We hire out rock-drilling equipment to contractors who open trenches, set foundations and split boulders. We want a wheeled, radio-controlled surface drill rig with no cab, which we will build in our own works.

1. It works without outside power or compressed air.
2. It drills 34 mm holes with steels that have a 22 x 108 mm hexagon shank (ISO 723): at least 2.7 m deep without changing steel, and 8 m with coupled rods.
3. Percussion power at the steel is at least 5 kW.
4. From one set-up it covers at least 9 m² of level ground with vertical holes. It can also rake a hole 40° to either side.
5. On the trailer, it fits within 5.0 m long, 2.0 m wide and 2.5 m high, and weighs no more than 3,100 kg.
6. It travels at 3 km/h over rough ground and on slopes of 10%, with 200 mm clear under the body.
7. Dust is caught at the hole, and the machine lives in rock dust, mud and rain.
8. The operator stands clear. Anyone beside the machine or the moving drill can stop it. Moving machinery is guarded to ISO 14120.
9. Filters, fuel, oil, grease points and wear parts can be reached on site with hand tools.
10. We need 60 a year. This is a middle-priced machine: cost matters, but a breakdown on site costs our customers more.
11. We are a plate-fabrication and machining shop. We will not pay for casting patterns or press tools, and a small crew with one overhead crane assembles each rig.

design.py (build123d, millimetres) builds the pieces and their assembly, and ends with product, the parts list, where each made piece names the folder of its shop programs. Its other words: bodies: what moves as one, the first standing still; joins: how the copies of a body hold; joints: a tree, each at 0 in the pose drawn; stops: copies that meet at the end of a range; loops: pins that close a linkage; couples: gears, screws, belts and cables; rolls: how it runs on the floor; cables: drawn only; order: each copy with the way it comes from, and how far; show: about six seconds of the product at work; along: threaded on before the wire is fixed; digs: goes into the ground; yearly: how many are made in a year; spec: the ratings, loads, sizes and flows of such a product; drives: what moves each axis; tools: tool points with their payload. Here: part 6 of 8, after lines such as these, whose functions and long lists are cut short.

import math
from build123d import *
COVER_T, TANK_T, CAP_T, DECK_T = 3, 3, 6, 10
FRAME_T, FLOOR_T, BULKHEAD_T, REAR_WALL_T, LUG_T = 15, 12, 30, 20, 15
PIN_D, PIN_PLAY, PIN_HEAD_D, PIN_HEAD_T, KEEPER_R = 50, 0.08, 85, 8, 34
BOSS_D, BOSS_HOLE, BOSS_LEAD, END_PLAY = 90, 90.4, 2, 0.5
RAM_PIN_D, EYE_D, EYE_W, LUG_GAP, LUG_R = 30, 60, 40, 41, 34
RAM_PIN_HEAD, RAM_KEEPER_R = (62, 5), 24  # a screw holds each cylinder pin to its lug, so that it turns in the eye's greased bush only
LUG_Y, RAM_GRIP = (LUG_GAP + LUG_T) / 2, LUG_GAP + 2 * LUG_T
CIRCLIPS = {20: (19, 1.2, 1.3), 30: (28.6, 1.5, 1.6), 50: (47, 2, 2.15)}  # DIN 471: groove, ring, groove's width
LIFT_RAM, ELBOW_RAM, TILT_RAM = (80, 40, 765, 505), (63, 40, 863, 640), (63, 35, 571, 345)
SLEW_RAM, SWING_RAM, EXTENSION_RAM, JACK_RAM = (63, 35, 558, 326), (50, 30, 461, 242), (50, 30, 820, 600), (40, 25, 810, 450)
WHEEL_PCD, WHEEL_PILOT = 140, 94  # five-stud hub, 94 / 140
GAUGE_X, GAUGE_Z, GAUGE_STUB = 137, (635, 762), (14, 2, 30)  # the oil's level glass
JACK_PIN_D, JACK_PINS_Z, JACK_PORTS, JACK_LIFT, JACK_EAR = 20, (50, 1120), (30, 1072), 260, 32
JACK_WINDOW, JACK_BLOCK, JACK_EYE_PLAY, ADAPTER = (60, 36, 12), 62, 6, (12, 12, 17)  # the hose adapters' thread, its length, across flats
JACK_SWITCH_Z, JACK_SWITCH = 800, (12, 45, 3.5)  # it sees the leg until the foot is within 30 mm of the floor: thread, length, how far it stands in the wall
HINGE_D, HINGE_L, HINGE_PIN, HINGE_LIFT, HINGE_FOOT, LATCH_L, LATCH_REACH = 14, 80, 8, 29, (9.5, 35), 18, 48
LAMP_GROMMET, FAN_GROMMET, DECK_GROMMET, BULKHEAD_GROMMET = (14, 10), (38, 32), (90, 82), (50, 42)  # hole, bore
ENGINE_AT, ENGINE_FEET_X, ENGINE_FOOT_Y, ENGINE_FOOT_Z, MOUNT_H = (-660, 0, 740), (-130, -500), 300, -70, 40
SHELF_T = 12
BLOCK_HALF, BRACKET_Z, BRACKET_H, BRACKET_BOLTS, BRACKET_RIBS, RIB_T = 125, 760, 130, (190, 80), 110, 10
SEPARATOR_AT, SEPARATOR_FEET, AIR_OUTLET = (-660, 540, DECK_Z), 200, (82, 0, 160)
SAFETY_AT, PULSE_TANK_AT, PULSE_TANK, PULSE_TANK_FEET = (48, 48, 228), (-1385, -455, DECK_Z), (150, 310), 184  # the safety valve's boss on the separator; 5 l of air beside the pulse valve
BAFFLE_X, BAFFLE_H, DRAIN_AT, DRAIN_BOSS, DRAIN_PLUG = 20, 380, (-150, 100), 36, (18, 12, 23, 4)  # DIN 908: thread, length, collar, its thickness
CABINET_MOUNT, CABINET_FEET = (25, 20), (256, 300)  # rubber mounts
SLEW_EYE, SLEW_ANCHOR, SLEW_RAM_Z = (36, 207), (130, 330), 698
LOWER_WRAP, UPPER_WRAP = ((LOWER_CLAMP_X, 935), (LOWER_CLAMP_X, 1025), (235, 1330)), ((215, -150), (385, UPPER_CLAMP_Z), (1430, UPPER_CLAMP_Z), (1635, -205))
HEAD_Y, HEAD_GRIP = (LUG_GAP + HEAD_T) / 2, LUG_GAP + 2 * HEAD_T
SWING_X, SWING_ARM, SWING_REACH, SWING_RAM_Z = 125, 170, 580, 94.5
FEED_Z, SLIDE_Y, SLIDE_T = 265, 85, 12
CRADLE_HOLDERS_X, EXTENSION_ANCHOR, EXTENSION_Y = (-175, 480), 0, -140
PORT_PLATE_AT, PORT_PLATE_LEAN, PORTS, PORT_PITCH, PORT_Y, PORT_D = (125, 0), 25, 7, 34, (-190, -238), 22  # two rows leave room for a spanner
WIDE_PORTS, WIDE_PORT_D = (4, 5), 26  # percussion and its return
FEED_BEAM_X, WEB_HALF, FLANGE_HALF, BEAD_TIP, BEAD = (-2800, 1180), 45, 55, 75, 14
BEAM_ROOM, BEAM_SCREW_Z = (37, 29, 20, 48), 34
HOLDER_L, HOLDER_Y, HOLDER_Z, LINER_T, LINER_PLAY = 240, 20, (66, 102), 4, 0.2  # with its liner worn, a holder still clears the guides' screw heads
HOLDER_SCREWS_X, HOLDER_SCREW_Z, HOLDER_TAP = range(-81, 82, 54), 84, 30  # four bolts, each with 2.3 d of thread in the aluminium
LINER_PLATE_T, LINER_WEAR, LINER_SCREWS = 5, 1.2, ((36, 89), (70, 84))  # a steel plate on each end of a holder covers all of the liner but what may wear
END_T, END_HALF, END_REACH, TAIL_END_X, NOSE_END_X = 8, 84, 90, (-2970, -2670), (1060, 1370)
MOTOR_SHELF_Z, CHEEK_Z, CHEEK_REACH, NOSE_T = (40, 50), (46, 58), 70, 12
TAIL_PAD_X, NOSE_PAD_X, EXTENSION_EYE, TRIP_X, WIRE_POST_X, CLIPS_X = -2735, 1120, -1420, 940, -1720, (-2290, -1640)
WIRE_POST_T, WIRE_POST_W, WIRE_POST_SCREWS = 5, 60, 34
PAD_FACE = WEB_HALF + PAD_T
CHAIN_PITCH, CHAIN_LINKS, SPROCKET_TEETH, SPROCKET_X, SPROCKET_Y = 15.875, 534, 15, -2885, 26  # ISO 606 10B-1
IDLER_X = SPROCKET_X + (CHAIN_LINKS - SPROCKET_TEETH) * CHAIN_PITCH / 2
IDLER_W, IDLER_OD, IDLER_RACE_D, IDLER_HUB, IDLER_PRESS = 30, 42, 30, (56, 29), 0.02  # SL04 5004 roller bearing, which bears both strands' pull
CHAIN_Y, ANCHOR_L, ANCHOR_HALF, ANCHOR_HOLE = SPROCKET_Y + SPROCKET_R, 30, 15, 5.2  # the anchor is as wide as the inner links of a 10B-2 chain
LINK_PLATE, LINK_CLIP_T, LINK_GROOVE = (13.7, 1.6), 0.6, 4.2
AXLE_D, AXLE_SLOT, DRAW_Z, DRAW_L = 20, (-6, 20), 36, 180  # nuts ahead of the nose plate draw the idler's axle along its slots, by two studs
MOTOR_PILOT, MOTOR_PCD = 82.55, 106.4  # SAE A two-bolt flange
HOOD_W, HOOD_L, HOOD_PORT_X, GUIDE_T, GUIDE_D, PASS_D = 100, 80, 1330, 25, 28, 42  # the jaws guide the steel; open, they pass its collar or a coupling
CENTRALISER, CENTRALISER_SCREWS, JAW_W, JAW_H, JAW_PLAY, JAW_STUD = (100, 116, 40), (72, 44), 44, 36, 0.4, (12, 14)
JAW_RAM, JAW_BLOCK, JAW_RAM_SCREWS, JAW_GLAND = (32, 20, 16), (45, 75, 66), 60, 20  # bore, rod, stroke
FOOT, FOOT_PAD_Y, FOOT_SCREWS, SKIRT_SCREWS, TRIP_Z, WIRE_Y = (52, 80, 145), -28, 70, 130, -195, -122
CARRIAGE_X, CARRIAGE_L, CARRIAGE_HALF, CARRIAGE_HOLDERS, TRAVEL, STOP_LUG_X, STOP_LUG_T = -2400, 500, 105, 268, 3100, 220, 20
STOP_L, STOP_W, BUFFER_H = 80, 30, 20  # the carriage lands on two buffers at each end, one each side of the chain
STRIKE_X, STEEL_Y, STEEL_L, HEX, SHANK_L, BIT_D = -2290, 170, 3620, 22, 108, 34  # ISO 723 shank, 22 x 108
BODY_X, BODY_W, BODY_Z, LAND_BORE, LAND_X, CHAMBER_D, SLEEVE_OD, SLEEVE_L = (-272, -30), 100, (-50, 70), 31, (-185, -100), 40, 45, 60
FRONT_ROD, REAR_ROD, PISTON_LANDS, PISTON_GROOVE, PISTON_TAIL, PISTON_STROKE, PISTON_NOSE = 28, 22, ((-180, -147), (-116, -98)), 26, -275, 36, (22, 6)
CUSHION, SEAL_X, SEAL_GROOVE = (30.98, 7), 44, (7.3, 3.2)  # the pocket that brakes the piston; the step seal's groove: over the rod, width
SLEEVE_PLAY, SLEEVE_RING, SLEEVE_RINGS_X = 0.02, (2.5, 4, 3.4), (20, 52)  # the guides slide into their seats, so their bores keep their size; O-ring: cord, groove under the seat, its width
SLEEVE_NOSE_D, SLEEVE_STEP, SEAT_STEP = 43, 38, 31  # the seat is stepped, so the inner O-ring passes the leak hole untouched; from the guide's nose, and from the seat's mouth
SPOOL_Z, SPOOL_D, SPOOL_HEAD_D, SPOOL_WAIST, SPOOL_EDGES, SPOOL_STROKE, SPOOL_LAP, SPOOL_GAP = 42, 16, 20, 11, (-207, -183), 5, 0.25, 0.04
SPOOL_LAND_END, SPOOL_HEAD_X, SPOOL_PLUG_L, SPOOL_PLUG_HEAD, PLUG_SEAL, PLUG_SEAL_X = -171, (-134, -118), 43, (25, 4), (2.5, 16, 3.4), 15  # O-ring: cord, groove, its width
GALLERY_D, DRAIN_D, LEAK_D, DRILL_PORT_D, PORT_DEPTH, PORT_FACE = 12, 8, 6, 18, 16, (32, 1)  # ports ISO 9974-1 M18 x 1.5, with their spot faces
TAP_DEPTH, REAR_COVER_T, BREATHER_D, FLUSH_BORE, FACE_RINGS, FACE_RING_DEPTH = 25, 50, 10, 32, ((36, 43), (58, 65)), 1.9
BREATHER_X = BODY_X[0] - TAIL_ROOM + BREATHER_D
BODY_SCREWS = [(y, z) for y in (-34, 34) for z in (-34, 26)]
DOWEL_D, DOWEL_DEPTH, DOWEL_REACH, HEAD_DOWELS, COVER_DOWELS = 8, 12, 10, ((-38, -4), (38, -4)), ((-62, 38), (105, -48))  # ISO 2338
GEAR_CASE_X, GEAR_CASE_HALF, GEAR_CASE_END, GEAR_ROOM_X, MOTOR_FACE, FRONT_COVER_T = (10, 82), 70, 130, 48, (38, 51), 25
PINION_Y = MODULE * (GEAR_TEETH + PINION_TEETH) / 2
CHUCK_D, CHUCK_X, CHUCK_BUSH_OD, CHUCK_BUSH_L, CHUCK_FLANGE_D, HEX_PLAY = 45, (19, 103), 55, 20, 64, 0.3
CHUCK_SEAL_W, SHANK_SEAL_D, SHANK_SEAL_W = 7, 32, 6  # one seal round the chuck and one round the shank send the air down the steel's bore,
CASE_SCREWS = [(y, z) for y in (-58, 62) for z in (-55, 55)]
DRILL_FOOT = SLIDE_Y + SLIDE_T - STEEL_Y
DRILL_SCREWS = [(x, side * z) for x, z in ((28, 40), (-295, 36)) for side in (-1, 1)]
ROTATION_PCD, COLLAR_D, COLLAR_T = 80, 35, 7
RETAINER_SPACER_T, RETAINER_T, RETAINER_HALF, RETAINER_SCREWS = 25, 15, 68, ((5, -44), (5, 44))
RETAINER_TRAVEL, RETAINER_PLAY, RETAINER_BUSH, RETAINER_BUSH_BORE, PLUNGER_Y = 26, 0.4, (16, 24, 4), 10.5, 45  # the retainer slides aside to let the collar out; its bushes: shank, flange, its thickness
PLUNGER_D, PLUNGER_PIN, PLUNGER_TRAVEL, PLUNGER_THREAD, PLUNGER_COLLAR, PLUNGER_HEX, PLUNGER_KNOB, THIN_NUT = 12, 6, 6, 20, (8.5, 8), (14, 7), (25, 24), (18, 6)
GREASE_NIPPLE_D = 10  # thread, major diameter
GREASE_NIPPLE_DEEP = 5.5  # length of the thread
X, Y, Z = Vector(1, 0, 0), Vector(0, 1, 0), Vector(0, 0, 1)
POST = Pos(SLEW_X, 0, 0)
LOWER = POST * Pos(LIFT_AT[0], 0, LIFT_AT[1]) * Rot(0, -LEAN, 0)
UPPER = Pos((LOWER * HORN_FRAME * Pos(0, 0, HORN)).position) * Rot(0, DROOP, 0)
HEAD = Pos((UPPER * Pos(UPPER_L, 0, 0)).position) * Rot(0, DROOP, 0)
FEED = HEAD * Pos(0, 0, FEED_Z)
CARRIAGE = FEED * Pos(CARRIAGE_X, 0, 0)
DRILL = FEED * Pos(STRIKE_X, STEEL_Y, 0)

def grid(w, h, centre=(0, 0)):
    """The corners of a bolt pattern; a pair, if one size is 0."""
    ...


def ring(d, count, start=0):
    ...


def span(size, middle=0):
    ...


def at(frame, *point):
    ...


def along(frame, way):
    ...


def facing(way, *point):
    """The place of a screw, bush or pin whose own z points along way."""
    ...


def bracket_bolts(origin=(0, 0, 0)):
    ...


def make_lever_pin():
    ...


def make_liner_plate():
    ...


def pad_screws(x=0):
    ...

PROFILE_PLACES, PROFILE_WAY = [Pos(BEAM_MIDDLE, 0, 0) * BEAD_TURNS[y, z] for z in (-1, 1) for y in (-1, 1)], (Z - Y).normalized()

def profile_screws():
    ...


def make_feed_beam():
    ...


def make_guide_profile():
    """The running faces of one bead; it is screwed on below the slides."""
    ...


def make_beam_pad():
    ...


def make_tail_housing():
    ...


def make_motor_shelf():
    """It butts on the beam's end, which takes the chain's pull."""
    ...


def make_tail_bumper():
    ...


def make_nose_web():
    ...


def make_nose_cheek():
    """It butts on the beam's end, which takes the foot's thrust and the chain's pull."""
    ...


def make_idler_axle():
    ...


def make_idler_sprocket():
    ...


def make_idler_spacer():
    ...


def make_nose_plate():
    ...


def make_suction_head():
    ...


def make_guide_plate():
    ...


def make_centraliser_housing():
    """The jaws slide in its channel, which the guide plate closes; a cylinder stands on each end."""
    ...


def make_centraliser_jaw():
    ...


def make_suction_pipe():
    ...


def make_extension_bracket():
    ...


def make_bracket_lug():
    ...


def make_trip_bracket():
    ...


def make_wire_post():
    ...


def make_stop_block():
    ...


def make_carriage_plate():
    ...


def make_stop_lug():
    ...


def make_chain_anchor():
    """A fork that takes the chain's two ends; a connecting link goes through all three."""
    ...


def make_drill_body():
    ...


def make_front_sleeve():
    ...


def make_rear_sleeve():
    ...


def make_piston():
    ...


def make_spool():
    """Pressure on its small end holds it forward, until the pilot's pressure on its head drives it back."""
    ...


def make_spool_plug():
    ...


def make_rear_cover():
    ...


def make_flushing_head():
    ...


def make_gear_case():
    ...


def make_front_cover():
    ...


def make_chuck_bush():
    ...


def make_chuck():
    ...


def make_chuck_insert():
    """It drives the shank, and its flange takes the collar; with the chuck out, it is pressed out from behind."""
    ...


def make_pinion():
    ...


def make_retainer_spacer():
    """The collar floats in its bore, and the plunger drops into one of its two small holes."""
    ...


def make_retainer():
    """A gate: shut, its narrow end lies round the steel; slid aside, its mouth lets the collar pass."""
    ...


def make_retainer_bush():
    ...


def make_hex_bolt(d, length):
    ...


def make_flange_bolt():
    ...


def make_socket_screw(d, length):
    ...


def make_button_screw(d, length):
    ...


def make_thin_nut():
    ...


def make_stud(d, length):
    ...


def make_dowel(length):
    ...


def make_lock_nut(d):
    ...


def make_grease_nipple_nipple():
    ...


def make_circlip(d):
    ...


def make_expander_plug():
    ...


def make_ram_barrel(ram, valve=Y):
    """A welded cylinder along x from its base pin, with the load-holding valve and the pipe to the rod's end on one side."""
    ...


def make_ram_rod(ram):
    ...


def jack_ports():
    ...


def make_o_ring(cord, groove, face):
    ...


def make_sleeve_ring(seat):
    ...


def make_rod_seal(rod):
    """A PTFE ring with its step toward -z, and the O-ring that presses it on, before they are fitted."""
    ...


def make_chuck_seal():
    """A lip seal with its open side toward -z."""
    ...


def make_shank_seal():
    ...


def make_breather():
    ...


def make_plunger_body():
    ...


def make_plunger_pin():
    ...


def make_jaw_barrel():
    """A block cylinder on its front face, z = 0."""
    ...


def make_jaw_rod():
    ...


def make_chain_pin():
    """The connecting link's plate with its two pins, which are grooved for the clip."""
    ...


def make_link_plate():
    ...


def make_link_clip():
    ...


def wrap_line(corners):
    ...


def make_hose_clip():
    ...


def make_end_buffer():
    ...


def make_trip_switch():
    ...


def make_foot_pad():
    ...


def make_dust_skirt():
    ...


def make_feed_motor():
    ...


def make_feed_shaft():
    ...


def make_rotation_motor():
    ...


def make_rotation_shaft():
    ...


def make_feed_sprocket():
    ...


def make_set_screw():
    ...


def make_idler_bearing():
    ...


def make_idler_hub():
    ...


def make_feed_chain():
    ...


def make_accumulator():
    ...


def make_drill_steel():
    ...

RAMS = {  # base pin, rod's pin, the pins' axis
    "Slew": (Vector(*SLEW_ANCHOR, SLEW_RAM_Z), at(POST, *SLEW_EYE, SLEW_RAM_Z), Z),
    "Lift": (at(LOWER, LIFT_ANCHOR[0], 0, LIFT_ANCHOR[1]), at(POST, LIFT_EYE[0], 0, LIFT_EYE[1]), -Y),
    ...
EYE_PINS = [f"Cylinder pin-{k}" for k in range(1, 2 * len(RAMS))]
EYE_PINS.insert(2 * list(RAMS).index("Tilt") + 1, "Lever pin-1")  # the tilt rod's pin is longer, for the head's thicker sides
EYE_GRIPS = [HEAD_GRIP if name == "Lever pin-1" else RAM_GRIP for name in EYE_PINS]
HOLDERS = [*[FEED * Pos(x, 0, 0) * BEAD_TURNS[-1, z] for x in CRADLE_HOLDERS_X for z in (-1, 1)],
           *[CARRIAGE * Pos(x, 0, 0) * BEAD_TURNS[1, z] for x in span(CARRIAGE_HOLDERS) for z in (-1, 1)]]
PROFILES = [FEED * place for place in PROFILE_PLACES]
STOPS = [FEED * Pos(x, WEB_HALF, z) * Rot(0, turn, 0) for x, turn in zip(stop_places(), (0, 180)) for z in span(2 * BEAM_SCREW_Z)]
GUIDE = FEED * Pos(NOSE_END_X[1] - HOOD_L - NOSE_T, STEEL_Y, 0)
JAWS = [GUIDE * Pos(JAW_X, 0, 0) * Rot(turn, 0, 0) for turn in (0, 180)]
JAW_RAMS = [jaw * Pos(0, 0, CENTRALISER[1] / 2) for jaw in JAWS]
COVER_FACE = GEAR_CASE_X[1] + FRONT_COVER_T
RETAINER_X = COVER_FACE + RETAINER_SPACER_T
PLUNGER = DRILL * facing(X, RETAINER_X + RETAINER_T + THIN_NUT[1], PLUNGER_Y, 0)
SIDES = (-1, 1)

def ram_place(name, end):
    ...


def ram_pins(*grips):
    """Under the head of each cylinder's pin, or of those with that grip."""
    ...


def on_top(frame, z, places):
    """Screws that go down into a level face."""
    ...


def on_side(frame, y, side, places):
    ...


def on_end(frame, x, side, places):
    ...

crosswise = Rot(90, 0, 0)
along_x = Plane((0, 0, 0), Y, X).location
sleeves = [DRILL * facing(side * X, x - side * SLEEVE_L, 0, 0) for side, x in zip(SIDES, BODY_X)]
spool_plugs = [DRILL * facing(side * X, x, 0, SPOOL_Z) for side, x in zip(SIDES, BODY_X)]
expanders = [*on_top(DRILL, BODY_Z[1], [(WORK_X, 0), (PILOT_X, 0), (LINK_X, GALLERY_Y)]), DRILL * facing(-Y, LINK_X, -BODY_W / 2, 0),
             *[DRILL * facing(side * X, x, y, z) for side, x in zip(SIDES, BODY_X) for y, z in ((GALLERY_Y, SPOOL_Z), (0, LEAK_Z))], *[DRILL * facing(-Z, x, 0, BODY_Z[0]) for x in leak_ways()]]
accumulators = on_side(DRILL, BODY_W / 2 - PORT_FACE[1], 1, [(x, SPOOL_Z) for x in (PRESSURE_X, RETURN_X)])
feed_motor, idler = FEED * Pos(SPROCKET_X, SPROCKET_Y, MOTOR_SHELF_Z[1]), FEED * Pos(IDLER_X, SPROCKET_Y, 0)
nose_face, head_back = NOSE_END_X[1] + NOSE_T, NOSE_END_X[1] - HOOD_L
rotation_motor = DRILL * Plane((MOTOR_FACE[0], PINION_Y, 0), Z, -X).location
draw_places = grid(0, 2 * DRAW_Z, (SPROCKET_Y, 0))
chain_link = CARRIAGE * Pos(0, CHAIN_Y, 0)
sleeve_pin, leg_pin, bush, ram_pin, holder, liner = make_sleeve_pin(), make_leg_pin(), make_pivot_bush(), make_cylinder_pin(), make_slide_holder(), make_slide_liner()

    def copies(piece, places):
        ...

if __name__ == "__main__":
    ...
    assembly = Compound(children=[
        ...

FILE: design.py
        *copies(make_liner_plate(), [frame * Pos(x, 0, 0) for frame in HOLDERS for x in span(HOLDER_L + LINER_PLATE_T)]),  # Liner plate
        *copies(make_flange_bolt(), [place for frame in HOLDERS for side in SIDES for place in on_end(frame, side * (HOLDER_L / 2 + LINER_PLATE_T), side, LINER_SCREWS)]),  # Liner bolt
        *copies(make_hex_bolt(10, 35), [place for frame in HOLDERS for place in on_side(frame, SLIDE_Y + SLIDE_T, 1, [(x, HOLDER_SCREW_Z) for x in HOLDER_SCREWS_X])]),  # Holder bolt

        ram_place("Slew", 0) * make_ram_barrel(SLEW_RAM, Z),  # Slew barrel-1
        ram_place("Slew", 1) * make_ram_rod(SLEW_RAM),  # Slew rod-1
        ram_place("Lift", 0) * make_ram_barrel(LIFT_RAM),  # Lift barrel-1
        ram_place("Lift", 1) * make_ram_rod(LIFT_RAM),  # Lift rod-1
        ram_place("Elbow", 0) * make_ram_barrel(ELBOW_RAM),  # Elbow barrel-1
        ram_place("Elbow", 1) * make_ram_rod(ELBOW_RAM),  # Elbow rod-1
        ram_place("Tilt", 0) * make_ram_barrel(TILT_RAM),  # Tilt barrel-1
        ram_place("Tilt", 1) * make_ram_rod(TILT_RAM),  # Tilt rod-1
        ram_place("Swing", 0) * make_ram_barrel(SWING_RAM, Z),  # Swing barrel-1
        ram_place("Swing", 1) * make_ram_rod(SWING_RAM),  # Swing rod-1
        ram_place("Extension", 0) * make_ram_barrel(EXTENSION_RAM, Z),  # Extension barrel-1
        ram_place("Extension", 1) * make_ram_rod(EXTENSION_RAM),  # Extension rod-1
        *copies(ram_pin, ram_pins(RAM_GRIP)),  # Cylinder pin
        ram_pins(HEAD_GRIP)[0] * make_lever_pin(),  # Lever pin-1
        *copies(make_circlip(RAM_PIN_D), [pin * Pos(0, 0, -grip - END_PLAY - 0.05) for pin, grip in zip(ram_pins(), EYE_GRIPS)]),  # Cylinder circlip
        *copies(make_socket_screw(6, 16), [pin * Pos(0, RAM_KEEPER_R, RAM_PIN_HEAD[1]) for pin in ram_pins()]),  # Cylinder screw
        *copies(make_grease_nipple_nipple(), [pin * Pos(0, 0, RAM_PIN_HEAD[1]) for pin in ram_pins()]),  # Cylinder nipple

        FEED * make_feed_beam(),  # Feed beam-1
        *copies(make_guide_profile(), PROFILES),  # Guide profile
        *copies(make_button_screw(4, 8), [place * facing(PROFILE_WAY, screw) for place in PROFILES for screw in profile_screws()]),  # Profile screw
        *copies(make_beam_pad(), [FEED * Pos(x, -WEB_HALF, 0) for x in (TAIL_PAD_X, EXTENSION_EYE, TRIP_X, NOSE_PAD_X)]),  # Beam pad
        FEED * make_tail_housing(),  # Tail housing-1
        FEED * make_motor_shelf(),  # Motor shelf-1
        FEED * Pos(TAIL_END_X[0] + 30, 0, END_T - END_HALF + 30) * make_tail_bumper(),  # Tail bumper-1
        FEED * Pos(EXTENSION_EYE, -PAD_FACE, 0) * make_extension_bracket(),  # Extension bracket-1
        *copies(make_bracket_lug(), [FEED * Pos(EXTENSION_EYE, EXTENSION_Y, side * LUG_Y) * crosswise for side in SIDES]),  # Bracket lug
        FEED * Pos(TRIP_X, -PAD_FACE, 0) * make_trip_bracket(),  # Trip bracket-1
        FEED * Pos(TRIP_X, 0, TRIP_Z) * make_trip_switch(),  # Trip switch-1
        FEED * make_nose_web(),  # Nose web-1
        *copies(make_nose_cheek(), [FEED * Pos(0, 0, z) for z in span(sum(CHEEK_Z))]),  # Nose cheek
        *copies(make_hex_bolt(10, 45), [place for x, t in ((TAIL_PAD_X, END_T), (EXTENSION_EYE, SLIDE_T), (TRIP_X, END_T), (NOSE_PAD_X, NOSE_T)) for place in on_side(FEED, -PAD_FACE - t, -1, pad_screws(x))]),  # Beam bolt
        FEED * Pos(WIRE_POST_X, 0, 0) * make_wire_post(),  # Wire post-1
        *copies(make_hose_clip(), [FEED * Pos(x, -WEB_HALF, -BEAM_SCREW_Z) for x in CLIPS_X]),  # Hose clip
        *copies(make_hex_bolt(10, 20), [*on_side(FEED, -WEB_HALF - WIRE_POST_T, -1, grid(WIRE_POST_SCREWS, 0, (WIRE_POST_X, BEAM_SCREW_Z))), *on_side(FEED, -WEB_HALF - 3, -1, [(x, -BEAM_SCREW_Z) for x in CLIPS_X])]),  # Clip bolt
        *copies(make_stop_block(), STOPS),  # Stop block
        *copies(make_end_buffer(), [stop * facing(X, STOP_L / 2, STOP_W / 2 + 2, 0) for stop in STOPS]),  # End buffer
        *copies(make_hex_bolt(10, 45), [place for stop in STOPS for place in on_side(stop, STOP_W, 1, grid(30, 0))]),  # Stop bolt
        feed_motor * make_feed_motor(),  # Feed motor-1
        feed_motor * make_feed_shaft(),  # Feed shaft-1
        *copies(make_hex_bolt(12, 40), [FEED * facing(-Z, x, SPROCKET_Y, MOTOR_SHELF_Z[0]) for x in span(MOTOR_PCD, SPROCKET_X)]),  # Feed motor bolt
        *copies(make_lock_nut(12), on_top(feed_motor, 14, grid(MOTOR_PCD, 0))),  # Feed motor nut
        FEED * Pos(SPROCKET_X, SPROCKET_Y, 0) * make_feed_sprocket(),  # Feed sprocket-1
        FEED * facing(Y, SPROCKET_X, SPROCKET_Y + 24.5, 17) * make_set_screw(),  # Set screw-1
        idler * make_idler_sprocket(),  # Idler sprocket-1
        idler * make_idler_bearing(),  # Idler bearing-1
        idler * make_idler_hub(),  # Idler hub-1
        *copies(make_idler_spacer(), [idler * facing(side * Z, 0, 0, side * IDLER_W / 2) for side in SIDES]),  # Idler spacer
        idler * make_idler_axle(),  # Idler axle-1
        *copies(make_stud(10, DRAW_L), on_end(FEED, IDLER_X - AXLE_D / 2 + DRAW_L, 1, draw_places)),  # Draw stud
        *copies(make_lock_nut(10), on_end(FEED, nose_face, 1, draw_places)),  # Draw nut
        FEED * make_feed_chain(),  # Feed chain-1
        FEED * Pos(NOSE_END_X[1], 0, 0) * make_nose_plate(),  # Nose plate-1
        FEED * Pos(HOOD_PORT_X, STEEL_Y, 0) * make_suction_head(),  # Suction head-1
        FEED * Pos(head_back, STEEL_Y, 0) * make_guide_plate(),  # Guide plate-1
        FEED * make_suction_pipe(),  # Suction pipe-1
        GUIDE * make_centraliser_housing(),  # Centraliser housing-1
        *copies(make_socket_screw(10, 50), on_end(GUIDE, -CENTRALISER[2], -1, grid(*CENTRALISER_SCREWS))),  # Centraliser screw
        *copies(make_centraliser_jaw(), JAWS),  # Centraliser jaw
        *copies(make_jaw_barrel(), JAW_RAMS),  # Jaw barrel
        *copies(make_jaw_rod(), JAW_RAMS),  # Jaw rod
        *copies(make_socket_screw(8, 80), [place for ram in JAW_RAMS for place in on_top(ram, JAW_BLOCK[2], grid(0, JAW_RAM_SCREWS))]),  # Jaw cylinder screw
        *copies(make_socket_screw(10, 30), on_end(FEED, nose_face + 18, 1, grid(0, FOOT_SCREWS, (FOOT_PAD_Y, 0)))),  # Nose screw
        FEED * Pos(nose_face, FOOT_PAD_Y, 0) * make_foot_pad(),  # Foot pad-1
        FEED * Plane((nose_face, STEEL_Y, 0), Z, X).location * make_dust_skirt(),  # Dust skirt-1

        CARRIAGE * Pos(0, SLIDE_Y, 0) * make_carriage_plate(),  # Carriage plate-1
        *copies(make_stop_lug(), [CARRIAGE * Pos(side * STOP_LUG_X, 0, 0) * Rot(0, turn, 0) for side in SIDES for turn in (0, 180)]),  # Stop lug
        CARRIAGE * make_chain_anchor(),  # Chain anchor-1
        chain_link * Pos(0, 0, ANCHOR_HALF) * make_chain_pin(),  # Chain pin-1
        chain_link * Pos(0, 0, -ANCHOR_HALF) * make_link_plate(),  # Link plate-1
        chain_link * Pos(0, 0, -ANCHOR_HALF - LINK_PLATE[1]) * make_link_clip(),  # Link clip-1
        DRILL * make_drill_body(),  # Drill body-1
        *copies(make_expander_plug(), expanders),  # Expander plug
        sleeves[0] * make_rear_sleeve(),  # Rear sleeve-1
        sleeves[1] * make_front_sleeve(),  # Front sleeve-1
        sleeves[0] * Pos(0, 0, SEAL_X) * make_rod_seal(REAR_ROD),  # Rear seal-1
        sleeves[1] * Pos(0, 0, SEAL_X) * make_rod_seal(FRONT_ROD),  # Front seal-1
        *copies(make_sleeve_ring(SLEEVE_NOSE_D), [sleeve * Pos(0, 0, SLEEVE_RINGS_X[0]) for sleeve in sleeves]),  # Inner sleeve seal
        *copies(make_sleeve_ring(SLEEVE_OD), [sleeve * Pos(0, 0, SLEEVE_RINGS_X[1]) for sleeve in sleeves]),  # Sleeve seal
        DRILL * along_x * make_piston(),  # Piston-1
        DRILL * Pos(0, 0, SPOOL_Z) * along_x * make_spool(),  # Spool-1
        *copies(make_spool_plug(), spool_plugs),  # Spool plug
        *copies(make_o_ring(*PLUG_SEAL[:2], SPOOL_HEAD_D), [plug * Pos(0, 0, -PLUG_SEAL_X) for plug in spool_plugs]),  # Plug seal
        accumulators[0] * make_accumulator(),  # Accumulator-1
        accumulators[1] * make_accumulator(),  # Return accumulator-1
        DRILL * make_rear_cover(),  # Rear cover-1
        DRILL * facing(-Z, BREATHER_X, 0, BODY_Z[0]) * make_breather(),  # Breather-1
        *copies(make_socket_screw(10, 70), on_end(DRILL, BODY_X[0] - REAR_COVER_T, -1, BODY_SCREWS)),  # Rear cover screw
        DRILL * make_flushing_head(),  # Flushing head-1
        *copies(make_dowel(GEAR_CASE_X[0] - BODY_X[1] + 2 * DOWEL_REACH), on_end(DRILL, BODY_X[1] - DOWEL_REACH, 1, HEAD_DOWELS)),  # Head dowel
        DRILL * facing(X, BODY_X[1] + FACE_RING_DEPTH / 2, 0, 0) * make_o_ring(SLEEVE_RING[0], *FACE_RINGS[0]),  # Rear head seal-1
        DRILL * facing(X, GEAR_CASE_X[0] - FACE_RING_DEPTH / 2, 0, 0) * make_o_ring(SLEEVE_RING[0], *FACE_RINGS[1]),  # Front head seal-1
        DRILL * make_gear_case(),  # Gear case-1
        *copies(make_socket_screw(10, 80), on_end(DRILL, GEAR_ROOM_X - 12, 1, BODY_SCREWS)),  # Case screw
        DRILL * make_front_cover(),  # Front cover-1
        *copies(make_dowel(2 * DOWEL_REACH), on_end(DRILL, GEAR_CASE_X[1] - DOWEL_REACH, 1, COVER_DOWELS)),  # Cover dowel
        *copies(make_socket_screw(10, 40), on_end(DRILL, COVER_FACE, 1, CASE_SCREWS)),  # Front cover screw
        *copies(make_chuck_bush(), [DRILL * facing(X, GEAR_ROOM_X, 0, 0), DRILL * facing(-X, GEAR_CASE_X[1], 0, 0)]),  # Chuck bush
        DRILL * along_x * make_chuck(),  # Chuck-1
        DRILL * along_x * make_chuck_insert(),  # Chuck insert-1
        DRILL * facing(X, GEAR_ROOM_X - CHUCK_BUSH_L - CHUCK_SEAL_W, 0, 0) * make_chuck_seal(),  # Chuck seal-1
        DRILL * along_x * Pos(0, 0, CHUCK_X[0]) * make_shank_seal(),  # Shank seal-1
        DRILL * Pos(0, PINION_Y, 0) * along_x * make_pinion(),  # Pinion-1
        rotation_motor * make_rotation_motor(),  # Rotation motor-1
        rotation_motor * Rot(0, 0, 90) * make_rotation_shaft(),  # Rotation shaft-1
        *copies(make_socket_screw(8, 20), on_top(rotation_motor, 10, grid(ROTATION_PCD, 0))),  # Rotation motor screw
        *copies(make_hex_bolt(12, 30), on_side(DRILL, DRILL_FOOT - SLIDE_T, -1, DRILL_SCREWS)),  # Drill bolt
        DRILL * Pos(COVER_FACE, 0, 0) * make_retainer_spacer(),  # Retainer spacer-1
        DRILL * Pos(RETAINER_X, 0, 0) * make_retainer(),  # Retainer-1
        *copies(make_retainer_bush(), on_end(DRILL, RETAINER_X, 1, RETAINER_SCREWS)),  # Retainer bush
        *copies(make_socket_screw(10, 65), on_end(DRILL, RETAINER_X + RETAINER_T + RETAINER_PLAY + RETAINER_BUSH[2], 1, RETAINER_SCREWS)),  # Retainer screw
        PLUNGER * make_plunger_body(),  # Plunger body-1
        PLUNGER * make_plunger_pin(),  # Plunger pin-1
        PLUNGER * Pos(0, 0, -THIN_NUT[1]) * make_thin_nut(),  # Plunger nut-1

        DRILL * along_x * make_drill_steel(),  # Drill steel-1
    ])


# Materials and finishes

PLATE, SHEET, ALLOY, CASE_STEEL, BRONZE, EXTRUSION = "structural steel S355", "mild steel S235", "alloy steel 42CrMo4", "case-hardening steel 16MnCr5", "phosphor bronze", "aluminium 6063-T6"
ORANGE, GREY, BLACK, WHITE, RUBBER = "#f0561a paint", "#33373c paint", "black paint", "white paint", "black rubber"
PRESSURES = {"Lift": (20, 23), "Elbow": (20, 23), "Extension": (8, 9.5), **dict.fromkeys(("Slew", "Tilt", "Swing"), (15, 18))}  # N/mm2: working and relief


def made(material, finish, *names):
    return {name: {"folder": name.lower().replace(" ", "_"), "material": material, "finish": finish} for name in names}


def standard(**sizes):
    return {name.replace("_", " "): {"bought": size} for name, size in sizes.items()}


def bought(what, finish, grams, material="steel", **more):
    return {"bought": what, "finish": finish, "material": material, "grams": grams, **more}


def thread(male, d, pitch, start, way, length):
    return {"male": male, "d": d, "pitch": pitch, "from": tuple(Vector(start)), "to": tuple(Vector(start) + way * length)}


def unit(what, **parts):
    """The fixed and the moving part of one bought unit."""
    return {name.replace("_", " "): bought(what, *rest[:2], **(rest[2] if rest[2:] else {})) for name, rest in parts.items()}


def cylinder(name, ram, pin, barrel_grams, rod_grams, finish=ORANGE, **more):
    bore, rod, _, stroke = ram
    what = f"hydraulic cylinder {bore}/{rod} x {stroke} with load-holding valve, eyes with grooved hardened bushes for {pin} mm pins, 250 bar, {name.lower()}"
    return {f"{name} barrel": bought(what, finish, barrel_grams, **more), f"{name} rod": bought(what, "chrome", rod_grams)}


def circlip(d, grams):
    groove, thick, width = CIRCLIPS[d]
    return bought(f"shaft circlip DIN 471 {d} x {thick}, groove {groove} x {width}", "blackened steel", grams, "spring steel", flexible=True)


def grommet(hole, grams):
    return bought(f"rubber grommet for a {hole} mm hole", RUBBER, grams, "rubber NBR")


def o_ring(bore, grams):
    return bought(f"O-ring {bore} x 2.5 NBR 90", RUBBER, grams, "rubber NBR")


def wrap(corners):
    length = round(wrap_line(corners).length, -1)
    return bought(f"polyurethane spiral hose guard 110, {length:.0f} long", "#e8b81c plastic", 2 * length, "TPU")


def c(name, *numbers):
    """Copies of a piece: the first, one of them, or all from one number to another."""
    numbers = numbers or (1,)
    return [f"{name}-{k}" for k in range(numbers[0], numbers[-1] + 1)]


def firsts(*names):
    return [f"{name}-1" for name in names]


def boths(*names):
    return [copy for name in names for copy in c(name, 1, 2)]


def pinned(*numbers):
    return [copy for k in numbers for copy in (EYE_PINS[k - 1], *[f"Cylinder {part}-{k}" for part in ("circlip", "screw", "nipple")])]


def slides(first, last):
    return [*c("Slide holder", first, last), *c("Slide liner", first, last), *c("Liner plate", 2 * first - 1, 2 * last), *c("Liner bolt", 4 * first - 3, 4 * last), *c("Holder bolt", 4 * first - 3, 4 * last)]


PIECES = {
    **made(PLATE, GREY, "Floor plate", "Frame side", "Front bulkhead", "Rear bulkhead", "Spine web", "Lashing eye", "Rod rack", "Engine shelf", "Shelf gusset", "Slew anchor lug", "Nose lug", "Slew boss", "Cross beam", "Spine",
           "Jack flange", "Tail bar", "Jack sleeve", "Jack cap", "Jack leg", "Jack foot", "Shield post", "Hose shield", "Tail housing", "Motor shelf", "Tail bumper", "Nose web", "Nose cheek",
           "Nose plate", "Suction head", "Guide plate", "Centraliser housing", "Idler spacer", "Stop block", "Wire post"),
    **made(SHEET, GREY, "Right deck", "Left deck", "Belly guard", "Mudguard", "Mudguard skirt", "Battery tray", "Battery strap", "Oil tank base", "Oil tank shell", "Oil tank end", "Tank stub", "Filter ring",
           "Oil tank side", "Oil tank front", "Tank baffle", "Drain boss", "Gauge stub", "Panel wall", "Fuel tank base", "Fuel tank shell", "Fuel tank end", "Fuel pipe", "Filler neck",
           "Cabinet floor", "Cabinet side", "Cabinet roof", "Door rail", "Cabinet door", "Suction pipe"),
    **made(SHEET, ORANGE, "Hood side", "Left hood side", "Tail panel", "Roof", "Well wall", "Right cheek", "Left cheek", "Lamp shelf", "Engine lid", "Engine lid end", "Valve cover", "Right pod", "Left pod",
           "Right pod end", "Left pod end", "Well floor", "Dust box base", "Dust spigot", "Dust box shell", "Dust box back", "Cartridge plate", "Dust lid", "Dust lid end", "Pulse lid end", "Lid spacer",
           "Fan guard", "Dust partition", "Hopper", "Hopper side", "Service door", "Hatch lid"),
    **made(PLATE, ORANGE, "Post jaw", "Post web", "Slew arm", "Post side", "Post lug", "Keeper plate", "Lower boom side", "Lower boom front", "Lower boom back", "Boom rib", "Lift boss", "Elbow doubler", "Lift lug",
           "Elbow lug", "Hose clamp", "Upper boom tube", "Boom cap", "Root cheek", "Elbow boss", "Tip cheek", "Twin lug", "Rest plate", "Tilt boss", "Head shelf", "Swing arm", "Swing boss",
           "Cradle side", "Cradle foot", "Cradle jaw", "Cradle column", "Cradle top", "Swing post", "Swing lug", "Extension lug", "Port plate", "Hose mast", "Beam pad", "Extension bracket", "Bracket lug",
           "Trip bracket", "Carriage plate", "Stop lug", "Chain anchor"),
    **made("structural steel S460", ORANGE, "Head side"),
    **made(SHEET, "zinc steel", "Mounting panel"),
    **made("stainless steel 304", "stainless steel 304", "Tail pipe", "Pipe stay", "Guide profile"),
    **made(ALLOY, "steel", "King pin", "Boom pin", "Tilt pin", "Swing pin", "Cylinder pin", "Sleeve pin", "Leg pin", "Spool plug", "Retainer bush"),
    **made(ALLOY, "blackened steel", "Drill body", "Rear cover", "Flushing head", "Gear case", "Front cover", "Idler axle"),
    **made(CASE_STEEL, "steel", "Piston", "Spool", "Chuck", "Pinion"),
    **made("wear steel 450 HB", "steel", "Centraliser jaw", "Retainer spacer", "Retainer"),
    **made(BRONZE, BRONZE, "Pivot bush", "Front sleeve", "Rear sleeve", "Chuck bush"),
    **made(EXTRUSION, "aluminium", "Feed beam", "Slide holder"),
    **made("acetal (POM)", "black plastic", "Slide liner"),
    **made("FR4", "green", "Valve driver board"),
    **made(ALLOY, "steel", "Lever pin", "Idler sprocket"), **made(CASE_STEEL, "steel", "Chuck insert"), **made(PLATE, "zinc steel", "Liner plate"),
    **made(PLATE, GREY, "Compressor flange", "Compressor rib", "Compressor web", "Compressor shelf", "Tension lug"), **made(SHEET, GREY, "Drain stub"), **made(SHEET, ORANGE, "Cradle rim"),
    # screws in tapped holes go in with thread-locking compound; from M10 up they are class 10.9,
    # but those in the aluminium beam and holders, which have 1.5 to 2.3 d of thread, are class 8.8 and tightened to 40 Nm (22 kN)
    **standard(Wheel_motor_bolt="ISO4017 M16x55", Wheel_motor_nut="ISO7040 M16", Wheel_bolt="ISO4017 M16x30", Jack_bolt="ISO4017 M12x40", Jack_nut="ISO7040 M12", Engine_bolt="ISO4017 M12x30",
               Pump_screw="ISO4762 M10x30", Compressor_bolt="ISO4017 M10x35", Compressor_nut="ISO7040 M10", Deck_bolt="ISO4017 M10x20", Tank_bolt="ISO4017 M10x16", Dust_lid_bolt="ISO4017 M8x100",
               Standoff="STANDOFF M4x12", Panel_screw="ISO4762 M4x8", Lamp_nut="ISO7040 M8", Cover_screw="ISO7380 M8x12", Small_screw="ISO7380 M6x12", Clinch_nut="CLINCH M6", Door_washer="ISO7089 M6",
               Profile_screw="ISO7380 M4x8", Keeper_screw="ISO4762 M8x20", Regulator_screw="ISO4762 M8x55", Short_screw="ISO4762 M8x16", Holder_bolt="ISO4017 M10x35", Beam_bolt="ISO4017 M10x45",
               Clip_bolt="ISO4017 M10x20", Stop_bolt="ISO4017 M10x45", Feed_motor_bolt="ISO4017 M12x40", Feed_motor_nut="ISO7040 M12", Set_screw="ISO4026 M6x12", Draw_stud="ROD M10x180",
               Draw_nut="ISO7040 M10", Centraliser_screw="ISO4762 M10x50", Jaw_cylinder_screw="ISO4762 M8x80", Nose_screw="ISO4762 M10x30", Rear_cover_screw="ISO4762 M10x70", Case_screw="ISO4762 M10x80",
               Front_cover_screw="ISO4762 M10x40", Retainer_screw="ISO4762 M10x65", Rotation_motor_screw="ISO4762 M8x20", Drill_bolt="ISO4017 M12x30", Head_dowel="ISO2338 8x60", Cover_dowel="ISO2338 8x20",
               Plunger_nut="ISO4035 M12x1.5", Gauge_nut="ISO4035 M12x1.5", Isolator_screw="ISO7380 M8x12", Cylinder_screw="ISO4762 M6x16", Cabinet_bolt="ISO4017 M8x12", Wall_screw="ISO7380 M4x10",
               Hatch_nut="CLINCH M6", Bracket_bolt="ISO4017 M12x30", Tension_screw="ISO4017 M10x90", Tension_nut="ISO7040 M10"),
    **dict.fromkeys(("Grease nipple", "Cylinder nipple"),
                    bought("grease nipple M10x1, DIN 71412 A, straight", "zinc steel", 6.1, "zinc steel", threads=[thread(True, GREASE_NIPPLE_D, 1, (0, 0, -GREASE_NIPPLE_DEEP), Z, GREASE_NIPPLE_DEEP)])),
    "Liner bolt": bought("flange bolt DIN 6921 M8 x 20", "zinc steel", 15, threads=[thread(True, 8, 1.25, (0, 0, 0), -Z, 20)]),
    "Jack circlip": circlip(JACK_PIN_D, 1.3), "Cylinder circlip": circlip(RAM_PIN_D, 3.3), "Swing circlip": circlip(PIN_D, 10),
    **unit("orbital wheel motor 400 cm3 with spring-applied disc brake and five-bolt hub, 1000 Nm at 180 bar", Wheel_motor=(GREY, 30000),
           Wheel_hub=("steel", 8000, {"threads": [thread(False, 16, 2, place, -Z, 22) for place in ring(WHEEL_PCD, 5, 18)]})),
    "Rim": bought("wheel 27 x 10.5-15, lug tyre on a five-bolt rim", WHITE, 14000), "Tyre": bought("wheel 27 x 10.5-15, lug tyre on a five-bolt rim", RUBBER, 21000, "rubber"),
    **cylinder("Jack", JACK_RAM, JACK_PIN_D, 6000, 3200, BLACK, threads=[thread(False, ADAPTER[0], 1.5, place, -Z, ADAPTER[1]) for place in jack_ports()]),
    "Hose adapter": bought("straight adapter ISO 8434-1 8L, M12 x 1.5 with soft seal", "zinc steel", 35, threads=[thread(True, ADAPTER[0], 1.5, (0, 0, 0), -Z, ADAPTER[1])]),
    **cylinder("Slew", SLEW_RAM, RAM_PIN_D, 8600, 4900), **cylinder("Lift", LIFT_RAM, RAM_PIN_D, 14000, 8600),
    **cylinder("Elbow", ELBOW_RAM, RAM_PIN_D, 10800, 8700), **cylinder("Tilt", TILT_RAM, RAM_PIN_D, 7600, 4900), **cylinder("Swing", SWING_RAM, RAM_PIN_D, 5500, 3100),
    **cylinder("Extension", EXTENSION_RAM, RAM_PIN_D, 8800, 5100, BLACK),
    **unit("diesel engine 2.2 l, four cylinders, 37 kW at 2800 rpm, with 12 V starter, 55 A alternator, stop solenoid, fan and air cleaner",
           Engine=("#d9a520 paint", 200000, {"threads": [*[thread(False, 10, 1.5, (0, y, 0), -X, 25) for y in span(MOTOR_PCD)],
                                                        *[thread(False, 12, 1.75, (x, BLOCK_HALF, z), -Y, 24) for x, z in bracket_bolts(ENGINE_AT)]]}), Crankshaft=("steel", 3800)),
    **unit("oil-flooded screw compressor 1.2 m3/min, 8 bar, with pulley, piloted intake unloader with blow-down valve, and 110 C temperature switch", Compressor=(GREY, 28000), Compressor_rotor=("steel", 3200)),
    "V-belt": bought("V-belt XPB 1600", RUBBER, 280, "rubber"),
    "Engine mount": bought("rubber mount 70 x 40, M12 stud and M12 socket", RUBBER, 420, "rubber", threads=[thread(True, 12, 1.75, (0, 0, 0), -Z, SHELF_T), thread(False, 12, 1.75, (0, 0, MOUNT_H), -Z, 20)]),
    "Pump stack": bought("triple gear pump 20 + 11 + 17 cm3 with a common 2 inch inlet, SAE A flange, 230 bar", "aluminium", 12000, "aluminium"),
    "Cooler": bought("combined cooler 640 x 550 with cores for coolant, hydraulic oil and compressor oil (8 kW, with 70 C bypass thermostat), and fan ring", BLACK, 32000, "aluminium"),
    "Silencer": bought("exhaust silencer with 15 mm of lagging in a steel jacket, and a slit socket for 50 mm pipe", "steel", 7000),
    "Exhaust clamp": bought("stepped band clamp for a 50 mm exhaust lap joint", "stainless steel 304", 160),
    **{f"{end} seal": bought(f"PTFE step seal with NBR O-ring, for a {rod} mm rod, 15 m/s", RUBBER, 2, "rubber NBR") for end, rod in (("Front", FRONT_ROD), ("Rear", REAR_ROD))},
    "Plug seal": o_ring(15.5, 0.3), "Inner sleeve seal": o_ring(38, 0.8), "Sleeve seal": o_ring(40, 0.8), "Rear head seal": o_ring(37, 0.7), "Front head seal": o_ring(59, 1.1),
    "Chuck seal": bought("rotary pressure seal 45 x 55 x 7, 10 bar", RUBBER, 12, "rubber NBR"), "Shank seal": bought("shank seal 32 x 6 with steel case, for a 22 mm hexagon", RUBBER, 3, "rubber NBR"),
    "Breather": bought("sintered bronze breather M10 x 1", BRONZE, 10, "brass", threads=[thread(True, BREATHER_D, 1, (0, 0, 0), -Z, 7)]),
    **unit("indexing plunger M12 x 1.5 with its spring, 6 mm hardened pin", Plunger_body=("blackened steel", 16, {"threads": [thread(True, PLUNGER_D, 1.5, (0, 0, 0), -Z, PLUNGER_THREAD)]}), Plunger_pin=("black plastic", 16)),
    **unit("hydraulic block cylinder 32/20 x 16 with M12 rod end, 250 bar", Jaw_barrel=(BLACK, 1450), Jaw_rod=("chrome", 240, {"threads": [thread(True, JAW_STUD[0], 1.75, (0, 0, JAW_H - CENTRALISER[1] / 2), -Z, JAW_STUD[1])]})),
    **unit("connecting link 10B-2 with spring clip", Chain_pin=("blackened steel", 15), Link_plate=("blackened steel", 4), Link_clip=("blackened steel", 1)),
    "Lid gasket": bought("self-adhesive EPDM foam gasket 10 x 3, frame 500 x 220", RUBBER, 7, "foam"), "Door gasket": bought("self-adhesive EPDM foam gasket 12 x 2.4, frame 478 x 168", RUBBER, 6, "foam"),
    "Oil separator": bought("compressor oil separator and air receiver, 4 l, 10 bar, with minimum pressure valve", GREY, 9000,
                            threads=[thread(False, PORT_D, 1.5, AIR_OUTLET, -X, 20), thread(False, PORT_D, 1.5, SAFETY_AT, -Z, 16)]),
    "Safety valve": bought("spring safety valve to ISO 4126-1, sealed at 9.5 bar, 10 mm seat, 4 m3/min, M22 x 1.5", "brass", 190, "brass", threads=[thread(True, PORT_D, 1.5, (0, 0, 0), -Z, 12)]),
    "Pulse tank": bought("air receiver 5 l, 10 bar, with inlet check valve and drain cock", GREY, 3900),
    "Drill lubricator": bought("in-line air lubricator 0.25 l with shut-off solenoid valve 12 V 10 W, 10 bar, M22 x 1.5", "aluminium", 1100, "aluminium", threads=[thread(True, PORT_D, 1.5, (0, 0, 0), -X, 16)]),
    "Cyclone": bought("cyclone dust separator 140 with drop pipe and rubber flap valve, 60 mm ports", GREY, 3800),
    "Pulse valve": bought("filter pulse valve DN 15, 12 V 10 W, with blow pipe, M22 x 1.5 neck", "aluminium", 900, "aluminium", threads=[thread(True, PORT_D, 1.5, (0, 0, 0), -Z, 18)]),
    "Lamp grommet": grommet(LAMP_GROMMET[0], 1), "Fan grommet": grommet(FAN_GROMMET[0], 4), "Deck grommet": grommet(DECK_GROMMET[0], 25), "Bulkhead grommet": grommet(BULKHEAD_GROMMET[0], 18),
    "Edge trim": bought("rubber edge trim for 10 mm plate, joined to a ring", RUBBER, 40, "rubber NBR"),
    "Cable entry": bought("multi-cable entry grommet for a 63 mm hole, 19 cables of 8 mm, with strain relief, IP65", RUBBER, 35, "rubber NBR"),
    "Valve bank": bought("proportional valve bank, six sections, 12 V 1.5 A coils, 50 l/min, 230 bar, with relief valves", BLACK, 24000, "cast iron"),
    "Battery": bought("starter battery 12 V 72 Ah, LB3", "black plastic", 17000, "PP"), "Terminal fuse": bought("battery terminal clamp with cover and two cube fuses, 250 A and 50 A", "red plastic", 220, "brass"),
    "Battery isolator": bought("lockable battery main switch 250 A in a box with a rear gland, IP65", BLACK, 1600, "PA6"),
    "Level gauge": bought("oil level glass, 127 mm centres, with hollow M12 x 1.5 studs", "aluminium", 190, "aluminium", threads=[thread(True, 12, 1.5, place, -Z, FRAME_T + 15) for place in grid(0, GAUGE_Z[1] - GAUGE_Z[0])]),
    "Drain plug": bought("screw plug DIN 908 M18 x 1.5 with soft seal", "zinc steel", 32, threads=[thread(True, DRAIN_PLUG[0], 1.5, (0, 0, 0), -Z, DRAIN_PLUG[1])]),
    "Cabinet mount": bought("rubber mount 25 x 20, M8 stud and M8 socket", RUBBER, 30, "rubber", threads=[thread(True, 8, 1.25, (0, 0, 0), -Z, DECK_T), thread(False, 8, 1.25, (0, 0, CABINET_MOUNT[1]), -Z, 10)]),
    "Antenna": bought("whip antenna 433 MHz with sealed M22 x 1.5 neck and coaxial lead", "black plastic", 70, "PA6", threads=[thread(True, PORT_D, 1.5, (0, 0, 0), -Z, 14)]),
    **unit("weld-on hinge 14 x 80, 8 mm pin", Hinge_pin=(ORANGE, 57), Hinge_socket=(ORANGE, 35)),
    **unit("key-locked quarter-turn latch with T-handle (the key comes out only when locked), detents at both ends, M22 x 1.5 housing and cranked cam", Latch_housing=(BLACK, 45, {"threads": [thread(True, PORT_D, 1.5, (0, 0, 0), -Z, LATCH_L)]}),
           Latch_handle=(BLACK, 60), Latch_cam=("zinc steel", 35)),
    "Star knob": bought("star knob 32 with M6 x 12 stud", "black plastic", 15, "PA6", threads=[thread(True, 6, 1, (0, 0, 0), -Z, 12)]),
    "Rack grip": bought("rubber clamping channel 36 x 110 with a 21 mm slot, 40 long", RUBBER, 85, "rubber NBR"),
    "Return filter": bought("tank-top return filter 10 micron, 160 l/min, with three inlets", "aluminium", 2600, "aluminium"),
    "Filler cap": bought("clamp-on filler cap with breather for a 60 mm neck", "black plastic", 110, "PA6"),
    "Filter cartridge": bought("dust filter cartridge 140 x 320 with two-bolt flange", "white plastic", 1050, "PP"),
    "Dust fan": bought("radial suction fan, 200 mm wheel, 5 m3/min at 6.5 kPa and 9500 rpm, with 3 cm3 piston motor, case drain port, overrun check and 30 l/min three-way flow regulator", BLACK, 9000),
    "Radio receiver": bought("radio control receiver 12 V 3 W with CAN output, stop relay and antenna socket, IP65, paired with its belt transmitter", "yellow plastic", 700, "PA6"),
    "Relay box": bought("relay and fuse box 12 V 40 A with stop relay, IP65", "black plastic", 600, "PA6"),
    "Stop button": bought("emergency stop button 22 mm, 40 mm head, twist release, 2 NC", "red plastic", 60, "PA6", threads=[thread(True, 22, 1.5, (0, 0, 0), -Z, 13)]),
    "Stop button nut": bought("panel nut M22 x 1.5", "zinc steel", 12, threads=[thread(False, 22, 1.5, (0, 0, 0), Z, 6)]),
    **dict.fromkeys(("Union nut", "Pulse valve nut", "Antenna nut", "Latch nut"), bought("bulkhead lock nut M22 x 1.5", "zinc steel", 12, threads=[thread(False, 22, 1.5, (0, 0, 0), Z, 6)])),
    "Bulkhead union": bought("bulkhead union ISO 8434-1 15L, M22 x 1.5", "zinc steel", 130, threads=[thread(True, 22, 1.5, (0, 0, 0), -Z, 36)]),
    "Wide union": bought("bulkhead union ISO 8434-1 18L, M26 x 1.5", "zinc steel", 190, threads=[thread(True, WIDE_PORT_D, 1.5, (0, 0, 0), -Z, 36)]),
    "Wide union nut": bought("bulkhead lock nut M26 x 1.5", "zinc steel", 17, threads=[thread(False, WIDE_PORT_D, 1.5, (0, 0, 0), Z, 6)]),
    "Hood handle": bought("two-bolt grab handle", "black plastic", 260, "PA6"),
    "Work lamp": bought("LED work lamp 12 V 24 W with M8 stud", "black plastic", 450, "aluminium", threads=[thread(True, 8, 1.25, (0, 0, 0), -Z, 18)]),
    "Head lamp": bought("LED work lamp 12 V 24 W on a hanging arm", "black plastic", 800, "aluminium"),
    "Lower wrap": wrap(LOWER_WRAP), "Upper wrap": wrap(UPPER_WRAP),
    "Feed rest": bought("rubber buffer 110 x 110 with M16 stud", RUBBER, 1500, "rubber", threads=[thread(True, 16, 2, (0, 0, 0), -Z, 20)]),
    "End buffer": bought("polyurethane buffer 30 x 20 with M8 stud", RUBBER, 30, "TPU", threads=[thread(True, 8, 1.25, (0, 0, 0), -Z, 10)]),
    "Pressure regulator": bought("feed pressure reducing valve with reverse check, in its body, 10 to 70 bar (4.1 kN of push)", "aluminium", 900, "aluminium"),
    "Angle sensor": bought("two-axis inclinometer 12 V with CAN output, in a junction box, IP67", "grey plastic", 400, "PA6"),
    "Jack switch": bought("inductive safety switch M12 x 1, flush, 4 mm range, 12 V, two antivalent outputs, IP67", "stainless steel 304", 30, "stainless steel 304",
                          threads=[thread(True, JACK_SWITCH[0], 1, (0, 0, -JACK_SWITCH[2]), Z, 36)]),
    "Switch nut": bought("sensor lock nut M12 x 1", "stainless steel 304", 4, "stainless steel 304", threads=[thread(False, JACK_SWITCH[0], 1, (0, 0, 0), Z, 4)]),
    "Trip switch": bought("rope-pull emergency stop switch, 2 NC, with reset knob", "#d9a520 paint", 900, "aluminium"),
    "Hose clip": bought("P-clip 50 for M10", "zinc steel", 90),
    "Foot pad": bought("rubber bumper block 145 x 80 x 52 with steel inserts", RUBBER, 720, "rubber"),
    "Dust skirt": bought("rubber dust skirt 100 with two-bolt flange", RUBBER, 200, "rubber"),
    **unit("orbital motor 160 cm3 with holding valve, SAE A flange, 25 mm keyed shaft, 270 Nm at 120 bar", Feed_motor=(BLACK, 6200), Feed_shaft=("steel", 600)),
    **unit("orbital motor 50 cm3, two-bolt flange, 16 mm keyed shaft, 48 Nm, 92 Nm peak", Rotation_motor=(BLACK, 2400), Rotation_shaft=("steel", 180)),
    "Feed sprocket": bought("sprocket 10B-1, 15 teeth, bore 25, keyway 8", "steel", 480, threads=[thread(False, 6, 1, (0, 27, 17), -Y, 14.5)]),
    **unit("sealed two-row full complement cylindrical roller bearing SL04 5004-PP, 20 x 42 x 30, C0 49 kN", Idler_bearing=("steel", 120), Idler_hub=("steel", 80)),
    "Feed chain": bought(f"roller chain 10B-1, {CHAIN_LINKS} links", "blackened steel", 7900),
    "Expander plug": bought("expander sealing plug for a 12 mm drilling, 350 bar", "steel", 7),
    **{name: bought(f"hydraulic diaphragm accumulator 0.075 l, 250 bar, nitrogen at {bar} bar, M18 x 1.5 with soft seal", BLACK, 750, threads=[thread(True, DRILL_PORT_D, 1.5, (0, 0, 0), -Z, 12)])
       for name, bar in (("Accumulator", 90), ("Return accumulator", 4))},
    "Drill steel": bought("integral drill steel, 22 x 108 hexagon shank, 34 mm carbide chisel bit", "blackened steel", 11200)}

# Links and axes

WHEEL_NAMES = ("right front wheel", "right rear wheel", "left front wheel", "left rear wheel")
JACK_NAMES, JAW_NAMES, DOOR_NAMES = ("right jack", "left jack", "rear jack"), ("upper jaw", "lower jaw"), ("right door", "left door")
BODIES = {
    "frame": firsts("Floor plate"),
    **{name: [*c("Wheel hub", k), *c("Rim", k), *c("Tyre", k), *c("Wheel bolt", 5 * k - 4, 5 * k)] for k, name in enumerate(WHEEL_NAMES, 1)},
    **{name: [*c("Jack leg", k), *c("Jack foot", k), *c("Jack rod", k), *c("Leg pin", k), *c("Jack circlip", k + 3)] for k, name in enumerate(JACK_NAMES, 1)},
    **{name: [*c("Service door", k), *c("Hinge socket", 2 * k - 1, 2 * k), *c("Latch housing", k), *c("Latch nut", k)] for k, name in enumerate(DOOR_NAMES, 1)},
    **{f"{name} latch": [*c("Latch handle", k), *c("Latch cam", k)] for k, name in enumerate(DOOR_NAMES, 1)},
    "crankshaft": firsts("Crankshaft"), "compressor": firsts("Compressor rotor"),
    "post": [*boths("Post jaw", "Slew arm", "Post side", "Post lug"), *firsts("Post web", "King pin", "Keeper plate", "Boom pin"), *c("Keeper screw", 1, 3), *c("Grease nipple", 1, 3), *pinned(2, 4)],
    "lower boom": [*boths("Lower boom side", "Elbow doubler", "Lift lug", "Elbow lug", "Hose clamp"), *firsts("Lower boom front", "Lower boom back", "Lift boss", "Lower wrap"), *c("Boom rib", 1, 5),
                   *c("Pivot bush", 3, 4), "Boom pin-2", "Keeper screw-4", "Grease nipple-4", "Angle sensor-3", *c("Small screw", 26, 27), *pinned(3, 6)],
    "upper boom": [*boths("Boom cap", "Root cheek", "Tip cheek", "Twin lug"), *firsts("Upper boom tube", "Elbow boss", "Rest plate", "Feed rest", "Upper wrap", "Tilt pin"),
                   *c("Hose clamp", 3, 4), *c("Pivot bush", 5, 6), "Keeper screw-5", "Grease nipple-5", "Angle sensor-4", *c("Small screw", 28, 29), *pinned(5, 7)],
    "head": [*boths("Head side", "Swing arm"), *firsts("Tilt boss", "Head shelf", "Swing boss", "Shield post", "Hose shield"), *c("Pivot bush", 7, 10), *pinned(8, 10)],
    "cradle": [*firsts("Cradle side", "Cradle rim", "Cradle foot", "Cradle jaw", "Cradle column", "Cradle top", "Swing post", "Port plate", "Hose mast", "Swing pin", "Swing circlip", "Pressure regulator", "Angle sensor",
                       "Head lamp", "Short screw"), *boths("Swing lug", "Extension lug", "Regulator screw", "Wide union", "Wide union nut"), *c("Bulkhead union", 1, 5), *c("Union nut", 1, 5), *c("Small screw", 20, 21),
               "Keeper screw-6", "Grease nipple-6", *slides(1, 4), *pinned(9, 11)],
    "feed": [*firsts("Feed beam", "Tail housing", "Motor shelf", "Tail bumper", "Extension bracket", "Trip bracket", "Trip switch", "Nose web", "Wire post", "Feed motor", "Idler hub", "Idler axle",
                     "Feed chain", "Nose plate", "Suction head", "Guide plate", "Suction pipe", "Foot pad", "Dust skirt", "Centraliser housing"),
             *boths("Bracket lug", "Hose clip", "Feed motor bolt", "Feed motor nut", "Nose cheek", "Idler spacer", "Draw stud", "Draw nut", "Jaw barrel", "Nose screw"),
             *c("Beam pad", 1, 4), *c("Beam bolt", 1, 16), *c("Guide profile", 1, 4), *c("Profile screw", 1, 28), *c("Stop block", 1, 4), *c("End buffer", 1, 4),
             *c("Clip bolt", 1, 4), *c("Stop bolt", 1, 8), *c("Centraliser screw", 1, 4), *c("Jaw cylinder screw", 1, 4), *c("Short screw", 2, 3), *c("Small screw", 22, 23), *pinned(12)],
    **{name: [*c("Centraliser jaw", k), *c("Jaw rod", k)] for k, name in enumerate(JAW_NAMES, 1)},
    "sprocket": firsts("Feed shaft", "Feed sprocket", "Set screw"), "idler": firsts("Idler sprocket", "Idler bearing"),
    "carriage": [*firsts("Carriage plate", "Chain anchor", "Drill body", "Front sleeve", "Rear sleeve", "Front seal", "Rear seal", "Accumulator", "Rear cover", "Flushing head", "Gear case", "Front cover",
                         "Rotation motor", "Retainer spacer", "Return accumulator", "Breather", "Rear head seal", "Front head seal", "Chuck seal", "Chain pin", "Link plate", "Link clip"),
                 *c("Stop lug", 1, 4), *boths("Spool plug", "Plug seal", "Chuck bush", "Rotation motor screw", "Retainer screw", "Retainer bush", "Head dowel", "Cover dowel"), *c("Expander plug", 1, 11), *boths("Inner sleeve seal", "Sleeve seal"),
                 *c("Rear cover screw", 1, 4), *c("Case screw", 1, 4), *c("Front cover screw", 1, 4), *c("Drill bolt", 1, 4), "Grease nipple-7", *slides(5, 8)],
    "retainer": firsts("Retainer", "Plunger body", "Plunger nut"), "plunger": firsts("Plunger pin"),
    "chuck": firsts("Chuck", "Chuck insert", "Shank seal", "Drill steel"), "pinion": firsts("Pinion", "Rotation shaft"), "piston": firsts("Piston"), "spool": firsts("Spool"),
    **{f"{name.lower()} {part}": firsts(f"{name} {part}") for name in RAMS for part in ("barrel", "rod")}}
RAM_LINKS = {  # cylinder, the links at its base and at its rod
    "Slew": (SLEW_RAM, "frame", "post"), "Lift": (LIFT_RAM, "lower boom", "post"), "Elbow": (ELBOW_RAM, "upper boom", "lower boom"),
    "Tilt": (TILT_RAM, "upper boom", "head"), "Swing": (SWING_RAM, "cradle", "head"), "Extension": (EXTENSION_RAM, "cradle", "feed")}
PIVOTS = {"Slew": at(POST, 0, 0, SLEW_RAM_Z), "Lift": LOWER.position, "Elbow": UPPER.position, "Tilt": HEAD.position, "Swing": at(HEAD, SWING_X, 0, SWING_RAM_Z)}
AHEAD, ABOVE = along(FEED, X), along(FEED, Z)
DOOR_SWING = 198.9  # a service door folds right back against the tail's corner
LIFT_RANGE, ELBOW_RANGE = (-64, 55), (-50, 62)  # for travel the boom goes right back and the elbow folds with it, to keep the feed off the hood


def joint(name, kind, on, moves, point, axis, *limits, **more):
    return {"name": name, "type": kind, "on": on, "moves": moves, "at": tuple(Vector(point)), "axis": tuple(axis), **({"range": limits} if limits else {}), **more}
